**Background**
Builders of conveyors, fans and farm machines run plain 40 mm shafts on frames that are sawn and welded, not machined. They need a pillow block bearing unit: a bearing in its own foot, greased and sealed, ready to bolt down. Each shaft takes two. Fitters work on site with hand tools, and the frames are seldom true.

**Goals**
- Carry 16 kN static load towards the base, and 2.5 kN thrust either way.
- Last 20,000 hours (L10) at 2.5 kN radial load and 1,000 rpm.
- Accept a shaft up to 2 degrees out of line in any direction, and still take grease there.
- Slide onto the shaft by hand and lock with one hand tool, without machining the shaft.
- Keep out dust and hose water. A grease gun of up to 400 bar must not ruin the unit.
- When the bearing wears out, the part bolted to the frame is used again.

**Constraints**
- Shaft 40 h7, its axis 49.2 ±0.15 mm above the frame.
- Two M14 bolts, nominally 137 mm apart; each may sit 3 mm out along that line.
- Frame face 205 x 60 mm; 110 mm free height above it.
- Mass at most 2.1 kg.
- -20 to 80 °C.
- Grease guns grip cone heads to DIN 71412.
- 100,000 units a year, at a works cost of 7 euros or less.
- We are a bearing maker with turning, milling, grinding, heat treatment, presses, painting and assembly. Regular suppliers offer castings in iron, steel and light alloy, forgings, tube, sintered parts, weldments, plastic and rubber mouldings, plating and standard hardware.

**Design reasoning**

**Two degrees out of line**

The frame decides the layout. A single-row ball bearing fixed rigidly in its foot can't follow a shaft that is 2 degrees out. On a 59 mm ball circle that tilt moves the grooves apart by 29.5 x sin 2° = 1.0 mm at the edge, and a bearing with 0.03 mm of radial play floats only about 0.12 mm each way. A double-row bearing with a spherical outer raceway does tilt, but its balls then run on a surface of about 35 mm radius instead of a close groove. The contact is small, and 16 kN static would dent it. So I keep deep grooves and let the whole bearing tilt: the outer ring is a sphere of 80 mm, 21 mm wide, in a spherical seat.

Seat and ring are 79.99 and 79.995 mm, a grip of 0.005 mm. That friction alone holds the angle. I estimate about 10 N m to swivel it, to be tested.

**Balls for 16 kN**

Nine 12 mm balls on the 59 mm circle give a static rating of 14.0 x 9 x 12² = 18.1 kN. Eight give 16.1 kN, with nothing in hand. Ten can't be loaded. The balls go in with the inner ring pushed aside, and nine span 188 degrees between the first and last centres. To centre the ring I must spring the outer one by about 59 x (1 - cos 3.9°) = 0.14 mm, less the play. Ten span 211 degrees and would need some 2 mm.

The dynamic rating is 29.5 kN, so life at 2.5 kN is (29.5/2.5)³ = 1,640 million turns, or 27,400 hours at 1,000 rpm. The groove radius is 6.24 mm, 0.52 of the ball. I check the rest of the load path at 18.1 kN, and at 3 kN thrust.

**Getting a sphere into one piece of iron**

A split housing takes the insert easily, but needs a joint machined on two castings, plus cap bolts. At 7 euros I want one casting. Both mouths of the seat are 77.2 mm, smaller than the sphere, so the insert can't be pushed out. Two loading slots in the rear, 24 mm wide and 85 mm across, let it in edgewise; a bar through the bore then swings it a quarter turn. A worn insert leaves the same way once the shaft is out, and the housing can stay in use if the new ring suits its seat.

The slots lie level with the shaft, away from the downward load. The seat then carries 18,100/(80 x 17) = 13 MPa, with the grease groove's 3 mm and the ring's two 0.5 mm chamfers taken off its width. Thrust is worst towards the front, where they leave about 200 mm² of axial area: 3,000/200 = 15 MPa. Grey iron takes both easily and casts cheaply. A 2 mm spring pin in the outer ring stands in one slot and stops the ring from creeping round, while it can still tilt.

The casting parts in the plane of the balls, with 3 degrees of draft on the ring and feet. The ring is 36 mm wide at the root and 26 mm at the crown, and the web under it narrows to 22 mm at the middle of the base. Carrying the full 52 mm base width up round the bearing would add roughly 0.4 kg and exceed the mass limit.

The slots for the bolts are 21 x 17 mm, so an M14 bolt moves 3.5 mm each way. The pads are milled flat at 18 mm for a 28 mm washer over the 3 mm each way that the brief asks for. At 90 N m a bolt pulls 90/(0.2 x 0.014) = 32 kN. The hollow under each slot is only 2 mm wider a side, so most of the washer's rim stands over solid iron, even with the bolt at the end of its travel.

**Holding a plain shaft**

The inner ring slides on at 40.01 mm. An interference fit would need a press on site, and a keyway would need machining. I extend the front of the ring to 30.2 mm from the balls and put two M8 x 1 set screws there, 120 degrees apart, driven by a 4 mm key. The two points and the far side of the bore give three contacts. At 8.5 N m each screw presses with 8.5/(0.2 x 0.008) = 5.3 kN. Friction alone then holds about 3 x 5.3 x 0.15 = 2.4 kN, so the bite of the cup points has to supply the rest of the thrust target.

The screws are 5 mm long at most. Once locked, 8 mm ones would turn 2.7 mm proud of the ring and 6 mm ones 0.65 mm, where they could catch a sleeve; these lie 0.35 mm below its surface. Their 2.9 mm of full thread carries the 5.3 kN at 5,300/(π x 6.9 x 2.9 x 0.75) = 112 MPa in shear, which the ring's soft steel takes.

Both rings are 100Cr6, turned from bearing tube, hardened and ground. The outer ring is hardened through. The inner ring is induction hardened only at the raceway, so that its threads stay soft and don't crack.

**Grease in, water out**

The nipple is an M6 with a DIN 71412 head. Upright on the crown, its cap would end 109.9 mm above the frame, leaving no height for a gun. At 45 degrees it ends near 95 mm, below the crown. Grease runs to a 3 mm groove round the seat, then through a 1.5 mm hole in the outer ring. At 2 degrees the hole has moved 1.4 mm, and 0.85 mm of it still faces the groove.

On each side a nitrile lip, stretched 0.2 mm in radius over the ground land, closes the gap. It points outward, so surplus grease lifts it before pressure builds. I estimate that it opens near 0.6 bar, to be tested. Outside it a pressed slinger turns with the shaft, 0.3 mm clear of the outer ring, and keeps coarse dirt and the direct jet off the rubber.

The seal plates, slingers and cage halves are DC01 strip: at this volume press tools pay, and turned parts would cost more. The nipple cap is moulded LDPE with its own tether. Balls, rivets, spring pin and nipple are bought as standard sizes; the set screws are specials in length, which may cost more.

**Order of assembly**

1. Feed the balls into the crescent, centre the inner ring and space the balls.
2. Lay in both cage halves and close nine rivets.
3. Grease, lay each seal on its shoulder, and curl its rim into the groove.
4. Press on the slingers until their rims are flush with the outer ring, then press in the pin.
5. Enter the insert edgewise, 0.8 mm off centre so that its long end passes the mouth; centre it and swing it.
6. Start the set screws, clear of the bore.
7. Screw the nipple in through the cap's eye and snap the cap on.

**Check against the brief**

- Static load 16 kN: met, 18.1 kN.
- Thrust 2.5 kN: rings and seat carry it; the screws' hold on a plain shaft is to be tested. If the cup points don't add the 0.1 kN that friction lacks, larger screws are needed.
- Life: met, 27,400 h calculated against 20,000 h.
- Tilt 2 degrees: met. The grease port stays covered to 2.9 degrees.
- Fitting by hand, one key: the ring slides on by hand, with 0 to 0.043 mm of clearance on an h7 shaft; whether the key can tighten the 5 mm screws to 8.5 N m, in a socket only 3 mm deep, is to be tested before release.
- Dust, hose water and gun pressure: to be tested.
- Housing used again: not shown yet. The worn insert comes out, but the shaft must come out first, and a spare isn't paired to the seat: J7 and h5 alone allow from 0.012 mm of grip to 0.031 mm of slack. Housings and spares need matching size marks, which aren't in the model yet.
- Shaft height 49.2 ±0.15: nominal met; the tolerance is to be proved in machining.
- Bolt places: met. The bolt can move 3.5 mm each way, but the washer lies fully on its flat for just the 3 mm asked.
- Frame face and height: met, 184 x 52 mm on 205 x 60 mm, and 98.2 mm under 110 mm. The inner ring overhangs the base by 4.2 mm in front.
- Mass: met. I specify 1.89 kg against 2.1 kg and expect nearer 1.76 kg, to be weighed.
- -20 to 80 °C: nitrile suits it; the LDPE cap's grip at 80 °C is to be tested.
- Grease gun head: met, a DIN 71412 cone head 6.5 mm across.
- Cost: not costed. Suppliers' prices and our own machine times have to be added up against the 7 euros before release. The one-piece casting, rings from tube, pressed sheet and mostly standard hardware serve it.

The locked screws lie below the ring's surface, but shaft and ring still turn in the open, so the host machine must guard them.

Two weak spots stay open. Seat and ring have to be paired to get their 0.005 mm grip. The slinger's press fit runs from 0.02 to 0.12 mm, which is as close as a restruck collar holds. Its hold at 0.02 mm is still to be worked out; if that is too weak, the collar must be longer.

design.py (build123d, millimetres) builds the pieces and their assembly, and ends with product, the parts list, where each made piece names the folder of its shop programs. Its other words: bodies: what moves as one, the first standing still; joins: how the copies of a body hold; joints: a tree, each at 0 in the pose drawn; holds_by: the pair that keeps a setting, or hand, or load; flexible: thin and springy; stops: copies that meet at the end of a range; couples: gears, screws, belts and cables; order: each copy with the way it comes from, and how far; show: about six seconds of the product at work; stands: false if it is held, hung or bolted down; mounted: what a wall, door or bench holds; set: formed after fitting; comes_out: pulls right out; planet: wheels on a carrier; part_of: the larger machine; carries: the load of its use; yearly: how many are made in a year; spec: the ratings, loads, sizes and flows of such a product; turn: leaves its place by turning; aside: pushed off its place meanwhile; fills: oil, gas, sand, potting or vacuum in a vessel, not drawn; tolerances: datums, sizes and fits that matter, by piece.

FILE: design.py
"""Pillow block bearing unit UCP 208: a sealed, self-aligning ball bearing insert in a grey iron housing."""
import math

from build123d import *


# Housing, ISO 3228 P208; the mould parts in the plane of the balls
AXIS_HEIGHT = 49.2
BASE_LENGTH, BASE_WIDTH = 184, 52
FOOT_HEIGHT, FOOT_GAP = 14.5, 72
BOLT_CENTRES, SLOT_LENGTH, SLOT_WIDTH = 137, 21, 17  # for M14 bolts, tightened to 90 N m
PAD_HEIGHT, PAD_WIDTH, PAD_SPAN, PAD_CROWN = 18, 31, 174, 0.4
FLAT_X, FLAT_LENGTH, FLAT_CORNER_R = 70, 40, 1.5
HOLLOW_MARGIN, HOLLOW_DEPTH = 2, 9.5  # cored hollow under each slot, inside the washer's rim
RING_R, FLANK_LEAN = 49, 2
ROOT_WIDTH, CROWN_WIDTH, WAIST_WIDTH, WAIST_LENGTH = 36, 26, 22, 74
RECESS_D, RECESS_LEAN = 85, 10
DRAFT, PAD_DRAFT = 3, 1.2
TOE_R, HEEL_R, RING_EDGE_R, EDGE_R, BLEND_R = 5, 3.5, 2.5, 1.5, 3
PAD_EDGE_R, PAD_BLEND_R = 1.2, 2
CAST_STOCK = 2.5
SEAT_D, SEAT_FIT, SPHERE_FIT = 80, -0.01, -0.005  # seat J7, ring h5, paired for a light grip: it swivels at about 10 N m
LOADING_WIDTH, LOADING_SPAN = 24, 85  # two loading slots in the rear
GREASE_OFFSET = 6
GROOVE_WIDTH, GROOVE_D = 3, 82  # grease groove round the seat
NIPPLE_ANGLE, PORT_OFFSET = 45, 5.5  # the outer ring covers the port up to 2.9 degrees of tilt
SPOT_R, SPOT_D = 48.3, 12  # spot face under the cap's eye
PORT_D, PORT_PITCH, PORT_DEPTH = 6, 1, 7.5  # M6 for a DIN 71412 nipple

# Insert, ISO 9628 UC208; its pieces lie about z, with the balls at z = 0 and the front at +z
BORE_D, BORE_FIT = 40, 0.01  # the middle of +0.018/0: it slides on a 40 h7 shaft
LAND_D, END_D = 50.5, 50.3  # the long end is ground smaller, so that the slinger slips over it to its seat
LONG_END, SHORT_END, INNER_CHAMFER = 30.2, 19, 0.8
OUTER_WIDTH, OUTER_CHAMFER = 21, 0.5
BALLS, BALL_D, PITCH_D = 9, 12, 59  # rated 29.5 kN dynamic (ISO 281) and 18.1 kN static (ISO 76)
RACE_R, RADIAL_PLAY, SHOULDER_D = 6.24, 0.03, 67
MOUTH_D = 70
SEAL_Z, SEAL_GROOVE_WIDTH, SEAL_GROOVE_D = 7.7, 1.5, 71
GREASE_HOLE_D = 1.5
PIN_D, PIN_LENGTH, PIN_Z, PIN_FLOOR, PIN_ANGLE = 2, 4, -5, 37.3, 5  # stop pin, ISO 8752
CAGE_WIDTH, CAGE_SHEET, POCKET_PLAY, POCKET_BEND = 6, 0.8, 0.2, 2.8
RIVET_D, RIVET_HOLE, RIVET_HEAD_D, RIVET_HEAD_HEIGHT = 1.5, 1.6, 2.6, 0.9
PLATE_ID, PLATE_SHEET = 54.5, 0.5
CUP_D, CUP_HEIGHT, CUP_BEND = 69.8, 2.2, 0.5  # the seal plate before its rim is curled
RUBBER_OD, RUBBER_THICKNESS = 65, 1
LIP_ROOT_D, LIP_RISE, LIP_NECK, LIP_TIP = 52.6, 1, 0.9, 0.3
SEAL_SQUEEZE = 0.2  # the lip presses with 11 N, stands 0.8 clear of the slinger, and lifts at 0.6 bar
SLINGER_SHEET, SLINGER_GAP, SLINGER_GRIP, SLINGER_TOLERANCE = 0.5, 0.3, 0.08, 0.04  # the restruck collar is 0.02 to 0.12 tight on the h6 land
COLLAR_HEIGHT, COLLAR_BEND, PUNCH_R = 3, 0.6, 1.5
RIBS, RIB_ANGLE, RIB_ROOT_R, RIB_TIP_R, RIB_R, RIB_SUNK = 4, 42, 24.5, 32, 2, 0.4
SCREW_D, SCREW_PITCH, SCREW_LENGTH, SCREW_KEY, SCREW_CUP_D = 8, 1, 5, 4, 5  # as ISO 4029, but fine thread, and short enough to lock below the ring's surface
SCREW_FROM_END, SCREW_FIRST, SCREW_SPACING = 8, 226, 120
SCREW_BACKED_OFF = 0.3  # as delivered: a third of a turn brings the points onto the shaft

# Grease nipple with a DIN 71412 cone head, and its cap; z = 0 is the spot face
NIPPLE_THREAD, NIPPLE_AF, NIPPLE_HEX, NIPPLE_TOP, NIPPLE_BORE = 5.5, 7, 2, 11.5, 2.5
NIPPLE_COLLAR_D, NIPPLE_COLLAR = 6.9, 2  # it is tightened on the iron; the cap's eye lies free round it, under the hexagon
HEAD_D, NECK_D, HEAD_Z, HEAD_LAND = 6.5, 4.9, 7.8, 1.1
CAP_D, CAP_RIM_D, CAP_MOUTH_Z, CAP_WALL, CAP_BEAD = 8.6, 9, 4.2, 0.9, 0.2  # the bead still catches under the smallest head, 6.3
EYE_D, EYE_HOLE, EAR_REACH, STRAP_WIDTH, CAP_DRAFT = 10, 7, 7, 2.5, 1
STRAP_REACH, STRAP_TOP, STRAP_BEND, STRAP_ANGLE = 11.5, 8, 2.5, 20  # the tether's loop lets the cup lift off the head

SEAT_HALF = OUTER_WIDTH / 2
SEAT_R, SPHERE_R, BORE_R = (SEAT_D + SEAT_FIT) / 2, (SEAT_D + SPHERE_FIT) / 2, (BORE_D + BORE_FIT) / 2
INNER_RACE_CENTRE = (PITCH_D - BALL_D) / 2 - RADIAL_PLAY / 4 + RACE_R
OUTER_RACE_CENTRE = (PITCH_D + BALL_D) / 2 + RADIAL_PLAY / 4 - RACE_R
GREASE_ANGLE = 90 + NIPPLE_ANGLE
SLINGER_OD, SLINGER_ID = MOUTH_D - 2 * SLINGER_GAP, LAND_D - SLINGER_GRIP
SLINGER_Z = SEAT_HALF - SLINGER_SHEET
LAND_END = SLINGER_Z + COLLAR_HEIGHT
LIP_R = LAND_D / 2 - SEAL_SQUEEZE
SCREW_Z = LONG_END - SCREW_FROM_END
SCREW_ANGLES = (SCREW_FIRST, SCREW_FIRST + SCREW_SPACING)
BALL_STEP = 360 / BALLS
ON_BASE = (Align.CENTER, Align.CENTER, Align.MIN)
HANGING = (Align.CENTER, Align.CENTER, Align.MAX)


def radial(angle, r, z):
    """A place on the insert whose z axis points away from the shaft."""
    return Rot(0, 0, angle) * Pos(r, 0, z) * Rot(0, 90, 0)


INSERT = Pos(0, 0, AXIS_HEIGHT) * Rot(90, 0, 0)
SIDES = [INSERT, INSERT * Rot(180, 0, 0)]
PORT = INSERT * radial(GREASE_ANGLE, SPOT_R, PORT_OFFSET)
PIN = radial(PIN_ANGLE, PIN_FLOOR, PIN_Z)
SCREWS = [INSERT * radial(angle, BORE_D / 2 + SCREW_BACKED_OFF, SCREW_Z) for angle in SCREW_ANGLES]
BALL_PLACES = PolarLocations(PITCH_D / 2, BALLS).locations
RIVET_PLACES = PolarLocations(PITCH_D / 2, BALLS, BALL_STEP / 2).locations


def make_arch():
    """The front half of the ring on its flanks, narrower at the crown than at the root."""
    lean = math.radians(FLANK_LEAN)
    x, z = RING_R * math.cos(lean), AXIS_HEIGHT + RING_R * math.sin(lean)
    root = x + (z + CAST_STOCK) * math.tan(lean)
    with BuildPart() as arch:
        with BuildSketch(Plane.XZ):
            with BuildLine():
                Polyline((x, z), (root, -CAST_STOCK), (-root, -CAST_STOCK), (-x, z))
                ThreePointArc((-x, z), (0, AXIS_HEIGHT + RING_R), (x, z))
            make_face()
        extrude(amount=BASE_WIDTH / 2, dir=(0, -1, 0))
        draft(arch.faces().filter_by(Plane.XZ, reverse=True), Plane.XZ, DRAFT)
        split(bisect_by=Plane((0, -ROOT_WIDTH / 2, 0), z_dir=(0, AXIS_HEIGHT + RING_R, (CROWN_WIDTH - ROOT_WIDTH) / 2)))
        fillet(arch.faces().sort_by(Axis.Y)[0].edges().sort_by(Axis.Z)[1:], RING_EDGE_R)
    return arch.part


def make_foot():
    """The front half of the right foot."""
    with BuildPart() as foot:
        with BuildSketch(Plane.XZ):
            with Locations((FOOT_GAP / 2, -CAST_STOCK)):
                Rectangle((BASE_LENGTH - FOOT_GAP) / 2, FOOT_HEIGHT + CAST_STOCK, align=Align.MIN)
        extrude(amount=BASE_WIDTH / 2, taper=DRAFT)
        for end, radius in ((0, HEEL_R), (-1, TOE_R)):
            fillet(foot.faces().sort_by(Axis.Y)[0].edges().sort_by(Axis.X)[end], radius)
        fillet(foot.faces().sort_by(Axis.Z)[-1].edges().sort_by(Axis.Y)[:-1], EDGE_R)
    return foot.part


def make_pad():
    """The front half of the right bolt pad."""
    with BuildPart() as pad:
        with BuildSketch():
            SlotOverall(PAD_SPAN, PAD_WIDTH)
        extrude(amount=2 * PAD_HEIGHT)
        split(bisect_by=Plane(Pos(0, 0, PAD_HEIGHT + PAD_CROWN) * Rot(PAD_DRAFT, 0, 0)), keep=Keep.BOTTOM)
        fillet(pad.faces().sort_by(Axis.Z)[-1].edges(), PAD_EDGE_R)
        split(bisect_by=Plane.XZ)
        split(bisect_by=Plane.YZ.offset(RECESS_D / 2))
    return pad.part


def make_casting():
    """The outside of the housing as cast, with stock under the base."""
    arch, foot, pad = make_arch(), make_foot(), make_pad()
    with BuildPart() as ring:
        with BuildSketch(Plane(INSERT)):
            Circle(RING_R)
        extrude(amount=ROOT_WIDTH / 2 + 0.1, taper=DRAFT)
        fillet(ring.edges().sort_by(Axis.Y)[0], EDGE_R)
    with BuildPart() as waist:  # the web narrows between the feet, under the ring
        with BuildSketch(Plane((0, -ROOT_WIDTH / 2 - BLEND_R, -CAST_STOCK))):
            Ellipse(WAIST_LENGTH / 2, (ROOT_WIDTH - WAIST_WIDTH) / 2 + BLEND_R)
        extrude(amount=AXIS_HEIGHT)
        add(ring.part, mode=Mode.SUBTRACT)
    with BuildPart() as recess:
        with BuildSketch(Plane(INSERT).offset(SEAT_HALF)):
            Circle(RECESS_D / 2)
        extrude(amount=ROOT_WIDTH / 2 - SEAT_HALF + 1, taper=-RECESS_LEAN)
        fillet(recess.edges().sort_by(Axis.Y)[-1], EDGE_R)
    with BuildPart() as casting:
        add(arch)
        for feature, blend in ((foot, BLEND_R), (pad, PAD_BLEND_R)):
            add(feature)
            fillet([e for e in casting.edges(Select.NEW) if e.center().Y < -0.1 and e.center().Z > 0.1], blend)
        split(bisect_by=Plane.YZ)
        mirror(about=Plane.YZ)
        add(recess.part, mode=Mode.SUBTRACT)
        fillet(casting.edges(Select.NEW), PAD_EDGE_R)
        add(waist.part, mode=Mode.SUBTRACT)
        mirror(about=Plane.XZ)
    return casting.part


def make_loading_slots():
    """The room that takes the insert edgewise from the rear, and then the stop pin."""
    with BuildPart() as slots:
        with BuildSketch(Plane(SIDES[1])):
            Circle(LOADING_SPAN / 2)
            Rectangle(2 * LOADING_SPAN, LOADING_WIDTH, mode=Mode.INTERSECT)
            fillet(vertices(), PAD_BLEND_R)
        extrude(amount=SEAT_HALF + EDGE_R, taper=-PAD_DRAFT)
        fillet(slots.edges().group_by(Axis.Y)[0], PAD_EDGE_R)
    return slots.part


def make_bolt_room():
    """One bolt slot and the hollow under it, running on into the core's prints."""
    with BuildPart() as room:
        with BuildSketch(Plane.XY.offset(HOLLOW_DEPTH)):
            SlotOverall(SLOT_LENGTH + 2 * HOLLOW_MARGIN, SLOT_WIDTH + 2 * HOLLOW_MARGIN)
        extrude(amount=-HOLLOW_DEPTH - PAD_HEIGHT)
        fillet(room.edges().group_by(Axis.Z)[-1], EDGE_R)
        with BuildSketch():
            SlotOverall(SLOT_LENGTH, SLOT_WIDTH)
        extrude(amount=2 * PAD_HEIGHT)
    return room.part


def make_housing():
    casting, bolt_room, loading_slots = make_casting(), make_bolt_room(), make_loading_slots()
    with BuildPart() as housing:
        add(casting)
        split(bisect_by=Plane.XY)
        with GridLocations(BOLT_CENTRES, 0, 2, 1):
            add(bolt_room, mode=Mode.SUBTRACT)
        with BuildSketch(Plane.XZ):
            with Locations((-FLAT_X, PAD_HEIGHT), (FLAT_X, PAD_HEIGHT)):
                RectangleRounded(FLAT_LENGTH, PAD_HEIGHT, FLAT_CORNER_R, align=(Align.CENTER, Align.MIN))
        extrude(amount=BASE_WIDTH / 2, both=True, mode=Mode.SUBTRACT)
        with Locations(INSERT):
            Sphere(SEAT_R, mode=Mode.SUBTRACT)
            with Locations((0, 0, GREASE_OFFSET)):
                Cylinder(GROOVE_D / 2, GROOVE_WIDTH, mode=Mode.SUBTRACT)
        add(loading_slots, mode=Mode.SUBTRACT)
        with Locations(PORT):
            Cylinder(SPOT_D / 2, RING_R - SPOT_R + 1, align=ON_BASE, mode=Mode.SUBTRACT)
            Cylinder(PORT_D / 2, PORT_DEPTH, align=HANGING, mode=Mode.SUBTRACT)
            Cylinder((PORT_D - PORT_PITCH) / 2, 2 * PORT_DEPTH, align=HANGING, mode=Mode.SUBTRACT)
    return housing.part


def make_outer_ring():
    with BuildPart() as ring:
        with BuildSketch(Plane.XZ):
            Circle(SPHERE_R)
            with Locations((SHOULDER_D / 2, 0)):
                Rectangle(SPHERE_R, OUTER_WIDTH, align=(Align.MIN, Align.CENTER), mode=Mode.INTERSECT)
            chamfer([v for v in vertices() if v.X > MOUTH_D / 2 and abs(v.Y) > SEAL_Z], OUTER_CHAMFER)
            with Locations((0, SEAL_Z), Pos(0, -SEAL_Z) * Rot(0, 0, 180)):
                Rectangle(MOUTH_D, SEAT_HALF, align=(Align.CENTER, Align.MIN), mode=Mode.SUBTRACT)
                Rectangle(SEAL_GROOVE_D, SEAL_GROOVE_WIDTH, align=(Align.CENTER, Align.MIN), mode=Mode.SUBTRACT)
            with Locations((OUTER_RACE_CENTRE, 0)):
                Circle(RACE_R, mode=Mode.SUBTRACT)
        revolve()
        with Locations(radial(GREASE_ANGLE, PITCH_D / 2, GREASE_OFFSET)):
            Cylinder(GREASE_HOLE_D / 2, BALL_D, align=ON_BASE, mode=Mode.SUBTRACT)
        with Locations(PIN):
            Cylinder(PIN_D / 2, PIN_LENGTH, align=ON_BASE, mode=Mode.SUBTRACT)
    return ring.part


def make_inner_ring():
    with BuildPart() as ring:
        with BuildSketch(Plane.XZ):
            Polygon((BORE_R, -SHORT_END), (LAND_D / 2, -SHORT_END), (LAND_D / 2, LAND_END), (END_D / 2, LAND_END),
                    (END_D / 2, LONG_END), (BORE_R, LONG_END), align=None)
            rear, _, front = vertices().group_by(Axis.Y)
            chamfer(rear + front, INNER_CHAMFER)
            with Locations((INNER_RACE_CENTRE, 0)):
                Circle(RACE_R, mode=Mode.SUBTRACT)
        revolve()
        with Locations([radial(angle, 0, SCREW_Z) for angle in SCREW_ANGLES]):
            Cylinder(SCREW_D / 2, LAND_D, align=ON_BASE, mode=Mode.SUBTRACT)
    return ring.part


def make_cage_form(lift):
    """All that lies under the waved face of a cage half: lift is 0 for its inside, the sheet for its outside."""
    with BuildPart() as form:
        with Locations((0, 0, lift)):
            Cylinder(PITCH_D / 2 + BALL_D, BALL_D, align=HANGING)
        with Locations(BALL_PLACES):
            Sphere(BALL_D / 2 + POCKET_PLAY + lift, rotation=(0, 90, 0))
        fillet(form.edges(Select.NEW), POCKET_BEND + CAGE_SHEET - lift)
    return form.part


def make_cage_half():
    """A waved ribbon: a pocket for each ball, a rivet hole in each flat."""
    outside, inside = make_cage_form(CAGE_SHEET), make_cage_form(0)
    with BuildPart() as cage:
        with BuildSketch():
            Circle((PITCH_D + CAGE_WIDTH) / 2)
            Circle((PITCH_D - CAGE_WIDTH) / 2, mode=Mode.SUBTRACT)
            with Locations(RIVET_PLACES):
                Circle(RIVET_HOLE / 2, mode=Mode.SUBTRACT)
        extrude(amount=BALL_D)
        add(outside, mode=Mode.INTERSECT)
        add(inside, mode=Mode.SUBTRACT)
    return cage.part


def make_seal_plate():
    """Drawn as set: it lies on the outer ring's shoulder, and its curled rim fills the groove."""
    curl = SEAL_GROOVE_WIDTH / 2
    with BuildPart() as plate:
        with BuildSketch(Plane.XZ):
            with Locations((SEAL_GROOVE_D / 2 - curl, SEAL_Z + curl)):
                Circle(curl)
                Circle(curl - PLATE_SHEET, mode=Mode.SUBTRACT)
                Rectangle(2 * curl, 2 * curl, align=(Align.MAX, Align.CENTER), mode=Mode.SUBTRACT)
            with Locations((PLATE_ID / 2, SEAL_Z)):
                Rectangle((SEAL_GROOVE_D - PLATE_ID) / 2 - curl, PLATE_SHEET, align=Align.MIN)
        revolve()
    return plate.part


def make_seal_cup():
    """The seal plate as pressed: its rim still stands upright, and passes the outer ring's mouth."""
    with BuildPart() as cup:
        for inset, mode in ((0, Mode.ADD), (PLATE_SHEET, Mode.SUBTRACT)):
            with Locations((0, 0, SEAL_Z + inset)):
                Cylinder(CUP_D / 2 - inset, CUP_HEIGHT, align=ON_BASE, mode=mode)
            fillet(cup.edges(Select.LAST).sort_by(Axis.Z)[0], CUP_BEND + PLATE_SHEET - inset)
        Hole(PLATE_ID / 2)
    return cup.part


def make_lip_seal():
    """Nitrile bonded to the seal plate, drawn free. The lip points outward; wide open at 1 bar it still clears the slinger by 0.4."""
    root, edge, top = LIP_ROOT_D / 2, PLATE_ID / 2, PLATE_SHEET + RUBBER_THICKNESS
    with BuildPart() as seal:
        with BuildSketch(Plane.XZ):
            with Locations((0, SEAL_Z)):
                Polygon((LIP_R, LIP_RISE), (root, 0), (edge, 0), (edge, PLATE_SHEET), (RUBBER_OD / 2, PLATE_SHEET), (RUBBER_OD / 2, top),
                        (edge + RUBBER_THICKNESS, top), (root + 0.2, LIP_NECK), (LIP_R + LIP_TIP, LIP_RISE + LIP_TIP), align=None)
        revolve()
    return seal.part


def make_slinger_form(lift):
    """All that lies under a face of the slinger as drawn: lift is 0 for its back, the sheet for its front."""
    collar, level = SLINGER_ID / 2 + lift, SLINGER_Z + lift
    top = level + COLLAR_HEIGHT + PUNCH_R
    with BuildPart() as form:
        with BuildSketch(Plane.XZ):
            Polygon((0, 0), (SEAT_D / 2, 0), (SEAT_D / 2, level), (collar, level), (collar, top), (0, top), align=None)
            fillet(vertices().sort_by_distance((collar, top))[0], PUNCH_R + lift)
            fillet(vertices().sort_by_distance((collar, level))[0], COLLAR_BEND + SLINGER_SHEET - lift)
        revolve()
        with Locations([radial(RIB_ANGLE + i * 360 / RIBS, RIB_ROOT_R, SLINGER_Z - RIB_SUNK) for i in range(RIBS)]):
            Cone(RIB_R + lift, RIB_SUNK / 2 + lift, RIB_TIP_R - RIB_ROOT_R, align=ON_BASE)
    return form.part


def make_slinger():
    """Spins with the inner ring, just clear of the outer one. The rear slinger is the same"""
    front, back = make_slinger_form(SLINGER_SHEET), make_slinger_form(0)
    with BuildPart() as slinger:
        with Locations((0, 0, SLINGER_Z)):
            Cylinder(SLINGER_OD / 2, COLLAR_HEIGHT, align=ON_BASE)
        add(front, mode=Mode.INTERSECT)
        add(back, mode=Mode.SUBTRACT)
    return slinger.part


def make_cap_room():
    """The hollow of the cap and its eye, with the bead that catches under the nipple's head"""
    r, bead = HEAD_D / 2, HEAD_D / 2 - CAP_BEAD
    with BuildPart() as room:
        with BuildSketch(Plane.XZ):
            Polygon((0, 0), (EYE_HOLE / 2, 0), (r, HEAD_Z - 2), (bead, HEAD_Z - 1), (bead, HEAD_Z - 3 * CAP_BEAD),
                    (r, HEAD_Z), (r, HEAD_Z + HEAD_LAND), (bead, NIPPLE_TOP), (0, NIPPLE_TOP), align=None)
        revolve()
    return room.part


def make_nipple_cap():
    """Cup, tether and eye in one; the tether is moulded as the loop that it forms in use"""
    room, top = make_cap_room(), NIPPLE_TOP + CAP_WALL
    cup, rim, eye, hole = CAP_D / 2, CAP_RIM_D / 2, EYE_D / 2, HEAD_D / 2
    fall = (eye - hole) * math.tan(math.radians(CAP_DRAFT))
    with BuildPart() as cap:
        with BuildSketch(Plane.XZ):
            Polygon((0, CAP_MOUTH_Z), (cup, CAP_MOUTH_Z + 2 * fall), (cup, NIPPLE_TOP - 0.4), (rim, NIPPLE_TOP),
                    (rim, top - 2 * fall), (0, top), align=None)
            fillet(vertices().sort_by_distance((cup, CAP_MOUTH_Z))[0], CAP_WALL / 2)
            Polygon((hole, 0), (eye, fall), (eye, CAP_WALL - fall), (hole, CAP_WALL), align=None)
        revolve()
        with BuildSketch(Plane((0, hole, CAP_WALL / 2), x_dir=(1, 0, 0), z_dir=(0, 1, 0))):
            Rectangle(STRAP_WIDTH, CAP_WALL - fall)
        extrude(amount=EAR_REACH - hole, taper=CAP_DRAFT)
        with BuildSketch(Plane.XZ):
            with BuildLine():
                FilletPolyline((cup, 0.5), (STRAP_REACH, STRAP_TOP - 2 * STRAP_BEND), (STRAP_REACH, STRAP_TOP), (hole, STRAP_TOP), radius=STRAP_BEND)
            trace(line_width=CAP_WALL)
        extrude(amount=STRAP_WIDTH / 2, both=True)
        add(room, mode=Mode.SUBTRACT)
    return cap.part


def make_grease_nipple():
    neck, head, collar, corner = NECK_D / 2, HEAD_D / 2, NIPPLE_COLLAR_D / 2, NIPPLE_AF / 2 + 1
    shoulder = NIPPLE_COLLAR + NIPPLE_HEX
    with BuildPart() as nipple:
        with BuildSketch(Plane.XZ):
            Polygon((0, 0), (collar, 0), (collar, NIPPLE_COLLAR), (corner, NIPPLE_COLLAR), (corner, shoulder - 0.6), (collar, shoulder),
                    (3, shoulder), (neck, shoulder + 1.4), (neck, HEAD_Z - 1), (head, HEAD_Z), (head, HEAD_Z + HEAD_LAND),
                    (1.6, NIPPLE_TOP), (0, NIPPLE_TOP), align=None)
        revolve()
        with BuildSketch():
            RegularPolygon(NIPPLE_AF / 2, 6, major_radius=False, rotation=30)
        extrude(amount=NIPPLE_TOP, mode=Mode.INTERSECT)
        Cylinder(PORT_D / 2, NIPPLE_THREAD, align=HANGING)
        chamfer(nipple.edges().sort_by(Axis.Z)[0], 0.6)
        with Locations((0, 0, NIPPLE_TOP)):
            Cylinder(1, 1, mode=Mode.SUBTRACT)
            Sphere(0.9, align=HANGING)  # the sprung check ball
        with Locations((0, 0, shoulder)):
            Cylinder(NIPPLE_BORE / 2, shoulder + NIPPLE_THREAD, align=HANGING, mode=Mode.SUBTRACT)
    return nipple.part


def make_set_screw():
    """Its cup point is at z = 0; the knurl on the cup's rim, which locks the screw, is drawn smooth"""
    with BuildPart() as screw:
        Cylinder(SCREW_D / 2, SCREW_LENGTH, align=ON_BASE)
        chamfer(screw.edges().sort_by(Axis.Z)[0], (SCREW_D - SCREW_CUP_D) / 2)
        chamfer(screw.edges().sort_by(Axis.Z)[-1], 0.6)
        Cone(SCREW_CUP_D / 2 - 0.2, 0, 1.3, align=ON_BASE, mode=Mode.SUBTRACT)
        with BuildSketch(Plane.XY.offset(SCREW_LENGTH)):
            RegularPolygon(SCREW_KEY / 2, 6, major_radius=False)
        extrude(amount=-3, mode=Mode.SUBTRACT)
    return screw.part


def make_ball():
    with BuildPart() as ball:
        Sphere(BALL_D / 2)
    return ball.part


def make_rivet():
    """Drawn and named as set, by its grip; as delivered its shank is 3.5 long."""
    with BuildPart() as rivet:
        with BuildSketch(Plane.XZ):
            with BuildLine():
                Polyline((0, RIVET_HEAD_HEIGHT), (0, -CAGE_SHEET), (RIVET_D / 2, -CAGE_SHEET), (RIVET_D / 2, 0), (RIVET_HEAD_D / 2, 0))
                TangentArc((0, RIVET_HEAD_HEIGHT), (RIVET_HEAD_D / 2, 0), tangent=(1, 0))
            make_face()
        revolve()
        mirror(about=Plane.XY.offset(-CAGE_SHEET))
    return rivet.part


def make_stop_pin():
    """Drawn as fitted; free it is 2.3 across, and its own spring holds it in the drilled hole."""
    with BuildPart() as pin:
        Cylinder(PIN_D / 2, PIN_LENGTH, align=ON_BASE)
        chamfer(pin.edges().filter_by(GeomType.CIRCLE), 0.2)
        Hole(PIN_D / 2 - 0.4)
        Box(PIN_D, 0.3, PIN_LENGTH, align=(Align.MIN, Align.CENTER, Align.MIN), mode=Mode.SUBTRACT)
    return pin.part


if __name__ == "__main__":
    ball, rivet, cage_half, screw = make_ball(), make_rivet(), make_cage_half(), make_set_screw()
    plate, seal, slinger = make_seal_plate(), make_lip_seal(), make_slinger()
    assembly = Compound(children=[
        Location() * make_housing(),  # Housing-1
        INSERT * make_outer_ring(),  # Outer ring-1
        INSERT * make_inner_ring(),  # Inner ring-1
        *[INSERT * place * ball for place in BALL_PLACES],  # Ball
        *[side * cage_half for side in SIDES],  # Cage half
        *[INSERT * place * Pos(0, 0, CAGE_SHEET) * rivet for place in RIVET_PLACES],  # Rivet
        *[side * plate for side in SIDES],  # Seal plate
        *[side * seal for side in SIDES],  # Lip seal
        *[side * slinger for side in SIDES],  # Slinger
        INSERT * PIN * make_stop_pin(),  # Stop pin-1
        *[place * screw for place in SCREWS],  # Set screw
        PORT * make_grease_nipple(),  # Grease nipple-1
        PORT * Rot(0, 0, STRAP_ANGLE) * make_nipple_cap(),  # Nipple cap-1
    ])

CENTRE, SHAFT, FRONT = [0, 0, AXIS_HEIGHT], [0, 1, 0], [0, -1, 0]
WORKING_TILT = 2  # on a shaft, with the grease way open
TILT, SWING, CREEP = [-90, 5.5], [-44, 90], [-10.5, 20.5]  # without a shaft; the pin ends each, but beyond 90 the insert could tumble on
STATIC_RATING, THRUST = 18100, 3000
LOCKED = 180  # the cup points bite 0.2 into a plain shaft
CAGE_RATIO = (1 - BALL_D / PITCH_D) / 2
BALL_RATIO = -CAGE_RATIO * (PITCH_D + BALL_D) / BALL_D
BALL_COPIES = [f"Ball-{i + 1}" for i in range(BALLS)]
RIVET_COPIES = [f"Rivet-{i + 1}" for i in range(BALLS)]

product = {
    "name": "Pillow block bearing unit UCP 208",
    "yearly": 100000,
    "pieces": {
        "Housing": {"folder": "housing", "material": "cast iron", "finish": "#3d4d41 paint"},
        "Outer ring": {"folder": "outer_ring", "material": "bearing steel 100Cr6", "finish": "bright steel"},
        "Inner ring": {"folder": "inner_ring", "material": "bearing steel 100Cr6", "finish": "bright steel"},
        "Cage half": {"folder": "cage_half", "material": "steel DC01", "finish": "bright steel"},
        "Seal plate": {"folder": "seal_plate", "material": "steel DC01", "finish": "blackened steel", "set": True},
        "Lip seal": {"folder": "lip_seal", "material": "rubber NBR", "finish": "black rubber"},
        "Slinger": {"folder": "slinger", "material": "steel DC01", "finish": "blackened steel"},
        "Nipple cap": {"folder": "nipple_cap", "material": "LDPE", "finish": "#22c069 plastic", "flexible": True},
        "Ball": {"bought": f"BALL {BALL_D}"},
        "Rivet": {"bought": f"RIVET {RIVET_D}x{2 * CAGE_SHEET}"},
        "Stop pin": {"bought": f"slotted spring pin ISO 8752 {PIN_D} x {PIN_LENGTH}", "material": "spring steel", "finish": "blackened steel", "grams": 0.06},
        "Set screw": {"bought": "knurled cup point socket set screw M8x1 x 5, as ISO 4029 but special length (0/-0.2), 45H", "material": "alloy steel", "finish": "blackened steel", "grams": 1.2,
                      "threads": [{"male": True, "d": SCREW_D, "pitch": SCREW_PITCH, "from": [0, 0, 0], "to": [0, 0, SCREW_LENGTH]}]},
        "Grease nipple": {"bought": "grease nipple M6, straight, with collar, cone head to DIN 71412", "material": "zinc steel", "finish": "brass", "grams": 3.1,  # yellow passivated
                          "threads": [{"male": True, "d": PORT_D, "pitch": PORT_PITCH, "from": [0, 0, -NIPPLE_THREAD], "to": [0, 0, 0]}]},
    },
    "bodies": {
        "housing": ["Housing-1", "Grease nipple-1", "Nipple cap-1"],
        "outer ring": ["Outer ring-1", "Stop pin-1", "Seal plate-1", "Seal plate-2", "Lip seal-1", "Lip seal-2"],
        "inner ring": ["Inner ring-1", "Slinger-1", "Slinger-2"],
        "cage": ["Cage half-1", "Cage half-2", *RIVET_COPIES],
        **{f"ball {n}": [copy] for n, copy in enumerate(BALL_COPIES, 1)},
        "screw 1": ["Set screw-1"],
        "screw 2": ["Set screw-2"],
    },
    "joins": [
        ["Stop pin-1", "Outer ring-1", "press"],
        ["Nipple cap-1", "Grease nipple-1", "snap"],
        *[[f"Lip seal-{n}", f"Seal plate-{n}", "overmould"] for n in (1, 2)],
        *[[f"Seal plate-{n}", "Outer ring-1", "crimp"] for n in (1, 2)],
        *[[f"Slinger-{n}", "Inner ring-1", "press"] for n in (1, 2)],
    ],
    "joints": [
        # Swung to 90 degrees, the insert comes out through the loading slots. The seat's light grip holds its angle.
        {"name": "align", "type": "ball", "on": "housing", "moves": "outer ring", "at": CENTRE, "axis": SHAFT,
         "range": {"tilt": TILT, "lean": SWING, "turn": CREEP}, "holds_by": ["Outer ring-1", "Housing-1"]},
        {"name": "shaft", "type": "hinge", "on": "outer ring", "moves": "inner ring", "at": CENTRE, "axis": SHAFT},
        {"name": "orbit", "type": "hinge", "on": "outer ring", "moves": "cage", "at": CENTRE, "axis": SHAFT},
        *[{"name": f"roll {n}", "type": "hinge", "on": "cage", "moves": f"ball {n}", "at": (INSERT * place).position, "axis": SHAFT}
          for n, place in enumerate(BALL_PLACES, 1)],
        # Inward, the host's shaft stops the screws, after a whole turn only if it has flats; outward they come off their threads.
        *[{"name": f"lock {n}", "type": "screw", "on": "inner ring", "moves": f"screw {n}", "at": place.position,
           "axis": -Plane(place).z_dir, "pitch": SCREW_PITCH, "range": [-6 * 360, 360], "comes_out": True} for n, place in enumerate(SCREWS, 1)],
    ],
    "stops": [{"joint": "align.turn", "at": end, "between": ["Stop pin-1", "Housing-1"]} for end in CREEP],
    "couples": [
        {"follows": "orbit", "drive": "shaft", "ratio": CAGE_RATIO, "between": ["Ball-1", "Outer ring-1"], "friction": True, "planet": True},
        *[{"follows": f"roll {n}", "drive": "shaft", "ratio": BALL_RATIO, "between": [copy, "Inner ring-1"], "friction": True, "planet": True}
          for n, copy in enumerate(BALL_COPIES, 1)],
    ],
    "order": [
        {"put": ["Housing-1"]},
        *[{"group": f"seal {n}", "steps": [{"put": [f"Seal plate-{n}"]}, {"put": [f"Lip seal-{n}"], "from": way, "travel": 5}]}
          for n, way in ((1, FRONT), (2, SHAFT))],
        {"group": "insert", "steps": [
            {"put": ["Outer ring-1"]},
            {"put": ["Inner ring-1"], "from": FRONT, "travel": 40},
            *[{"put": [copy], "turn": {"at": CENTRE, "axis": FRONT, "angle": (270 - i * BALL_STEP) % 360 - 180},
               "path": [[0, 0, -2.5], [0, 30, 0]], "aside": {"Inner ring-1": [0, 0, -5]}} for i, copy in enumerate(BALL_COPIES)],
            {"put": ["Cage half-2"], "from": SHAFT, "travel": 30},
            {"put": ["Cage half-1"], "from": FRONT, "travel": 40},
            {"put": RIVET_COPIES, "from": FRONT, "travel": 40},  # the second heads are closed in place
            # Each seal is laid on its shoulder, and a die curls its rim into the groove.
            {"put": ["@seal 1"], "from": FRONT, "travel": 30},
            {"put": ["@seal 2"], "from": SHAFT, "travel": 20},
            # The pressing sleeves stop on the inner ring's ends, with the slingers' rims flush with the outer ring.
            {"put": ["Slinger-1"], "from": FRONT, "travel": 30},
            {"put": ["Slinger-2"], "from": SHAFT, "travel": 20},
            {"put": ["Stop pin-1"], "from": [1, 0, 0], "travel": 10},
        ]},
        # The insert enters edgewise, low in the slots so that its long end passes the mouth; then it is centred and swung.
        {"put": ["@insert"], "turn": {"at": CENTRE, "axis": [1, 0, 0], "angle": -90}, "path": [[0, 5, 0], [0, 0, -0.8], [0, 65, 0]]},
        *[{"put": [f"Set screw-{n}"], "from": Plane(place).z_dir, "travel": 8} for n, place in enumerate(SCREWS, 1)],
        {"put": ["Nipple cap-1"], "from": Plane(PORT).z_dir, "travel": 15},
        # The nipple is screwed through the eye with the cup held aside on its tether; the cup is snapped on last
        {"put": ["Grease nipple-1"], "from": Plane(PORT).z_dir, "travel": 20},
    ],
    "show": [
        {"move": {"align.tilt": WORKING_TILT}, "seconds": 0.6},
        {"move": {"align.tilt": -WORKING_TILT}, "seconds": 0.8},
        {"move": {"align.tilt": 0}, "seconds": 0.6},
        {"move": {"lock 1": LOCKED, "lock 2": LOCKED}, "seconds": 1},
        {"move": {"shaft": 1080}, "seconds": 3, "steady": True},
    ],
    "tolerances": {"Slinger": {"features": [{"at": [SLINGER_ID / 2, 0, LAND_END - 1], "size": [-SLINGER_TOLERANCE, SLINGER_TOLERANCE]}]}},
    "stands": False,
    "mounted": ["Housing-1"],
    "part_of": "conveyor",
    "carries": [{"on": ["Inner ring-1"], "newtons": STATIC_RATING}],
    "fills": [{"in": "Outer ring-1", "of": "lithium grease", "litres": 0.006}],  # a third of the room between rings and seals
    "spec": {
        "size": [BASE_LENGTH, None, AXIS_HEIGHT + RING_R],
        "grams": 1890,
        "mates": [["Housing-1", "UCP 208"]],
        "loads": [{"on": "Inner ring-1", "newtons": STATIC_RATING, "way": [0, 0, -1], "at": CENTRE},
                  {"on": "Inner ring-1", "newtons": THRUST, "way": SHAFT, "at": CENTRE}],
        # From behind the nipple's check ball to the balls; the lips vent, so the gun's full pressure never builds up here.
        "flows": [{"of": "grease", "bar": 1, "bore": GREASE_HOLE_D, "in": PORT.position,
                   "out": (INSERT * radial(GREASE_ANGLE, PITCH_D / 2, GREASE_OFFSET)).position}],
    },
}
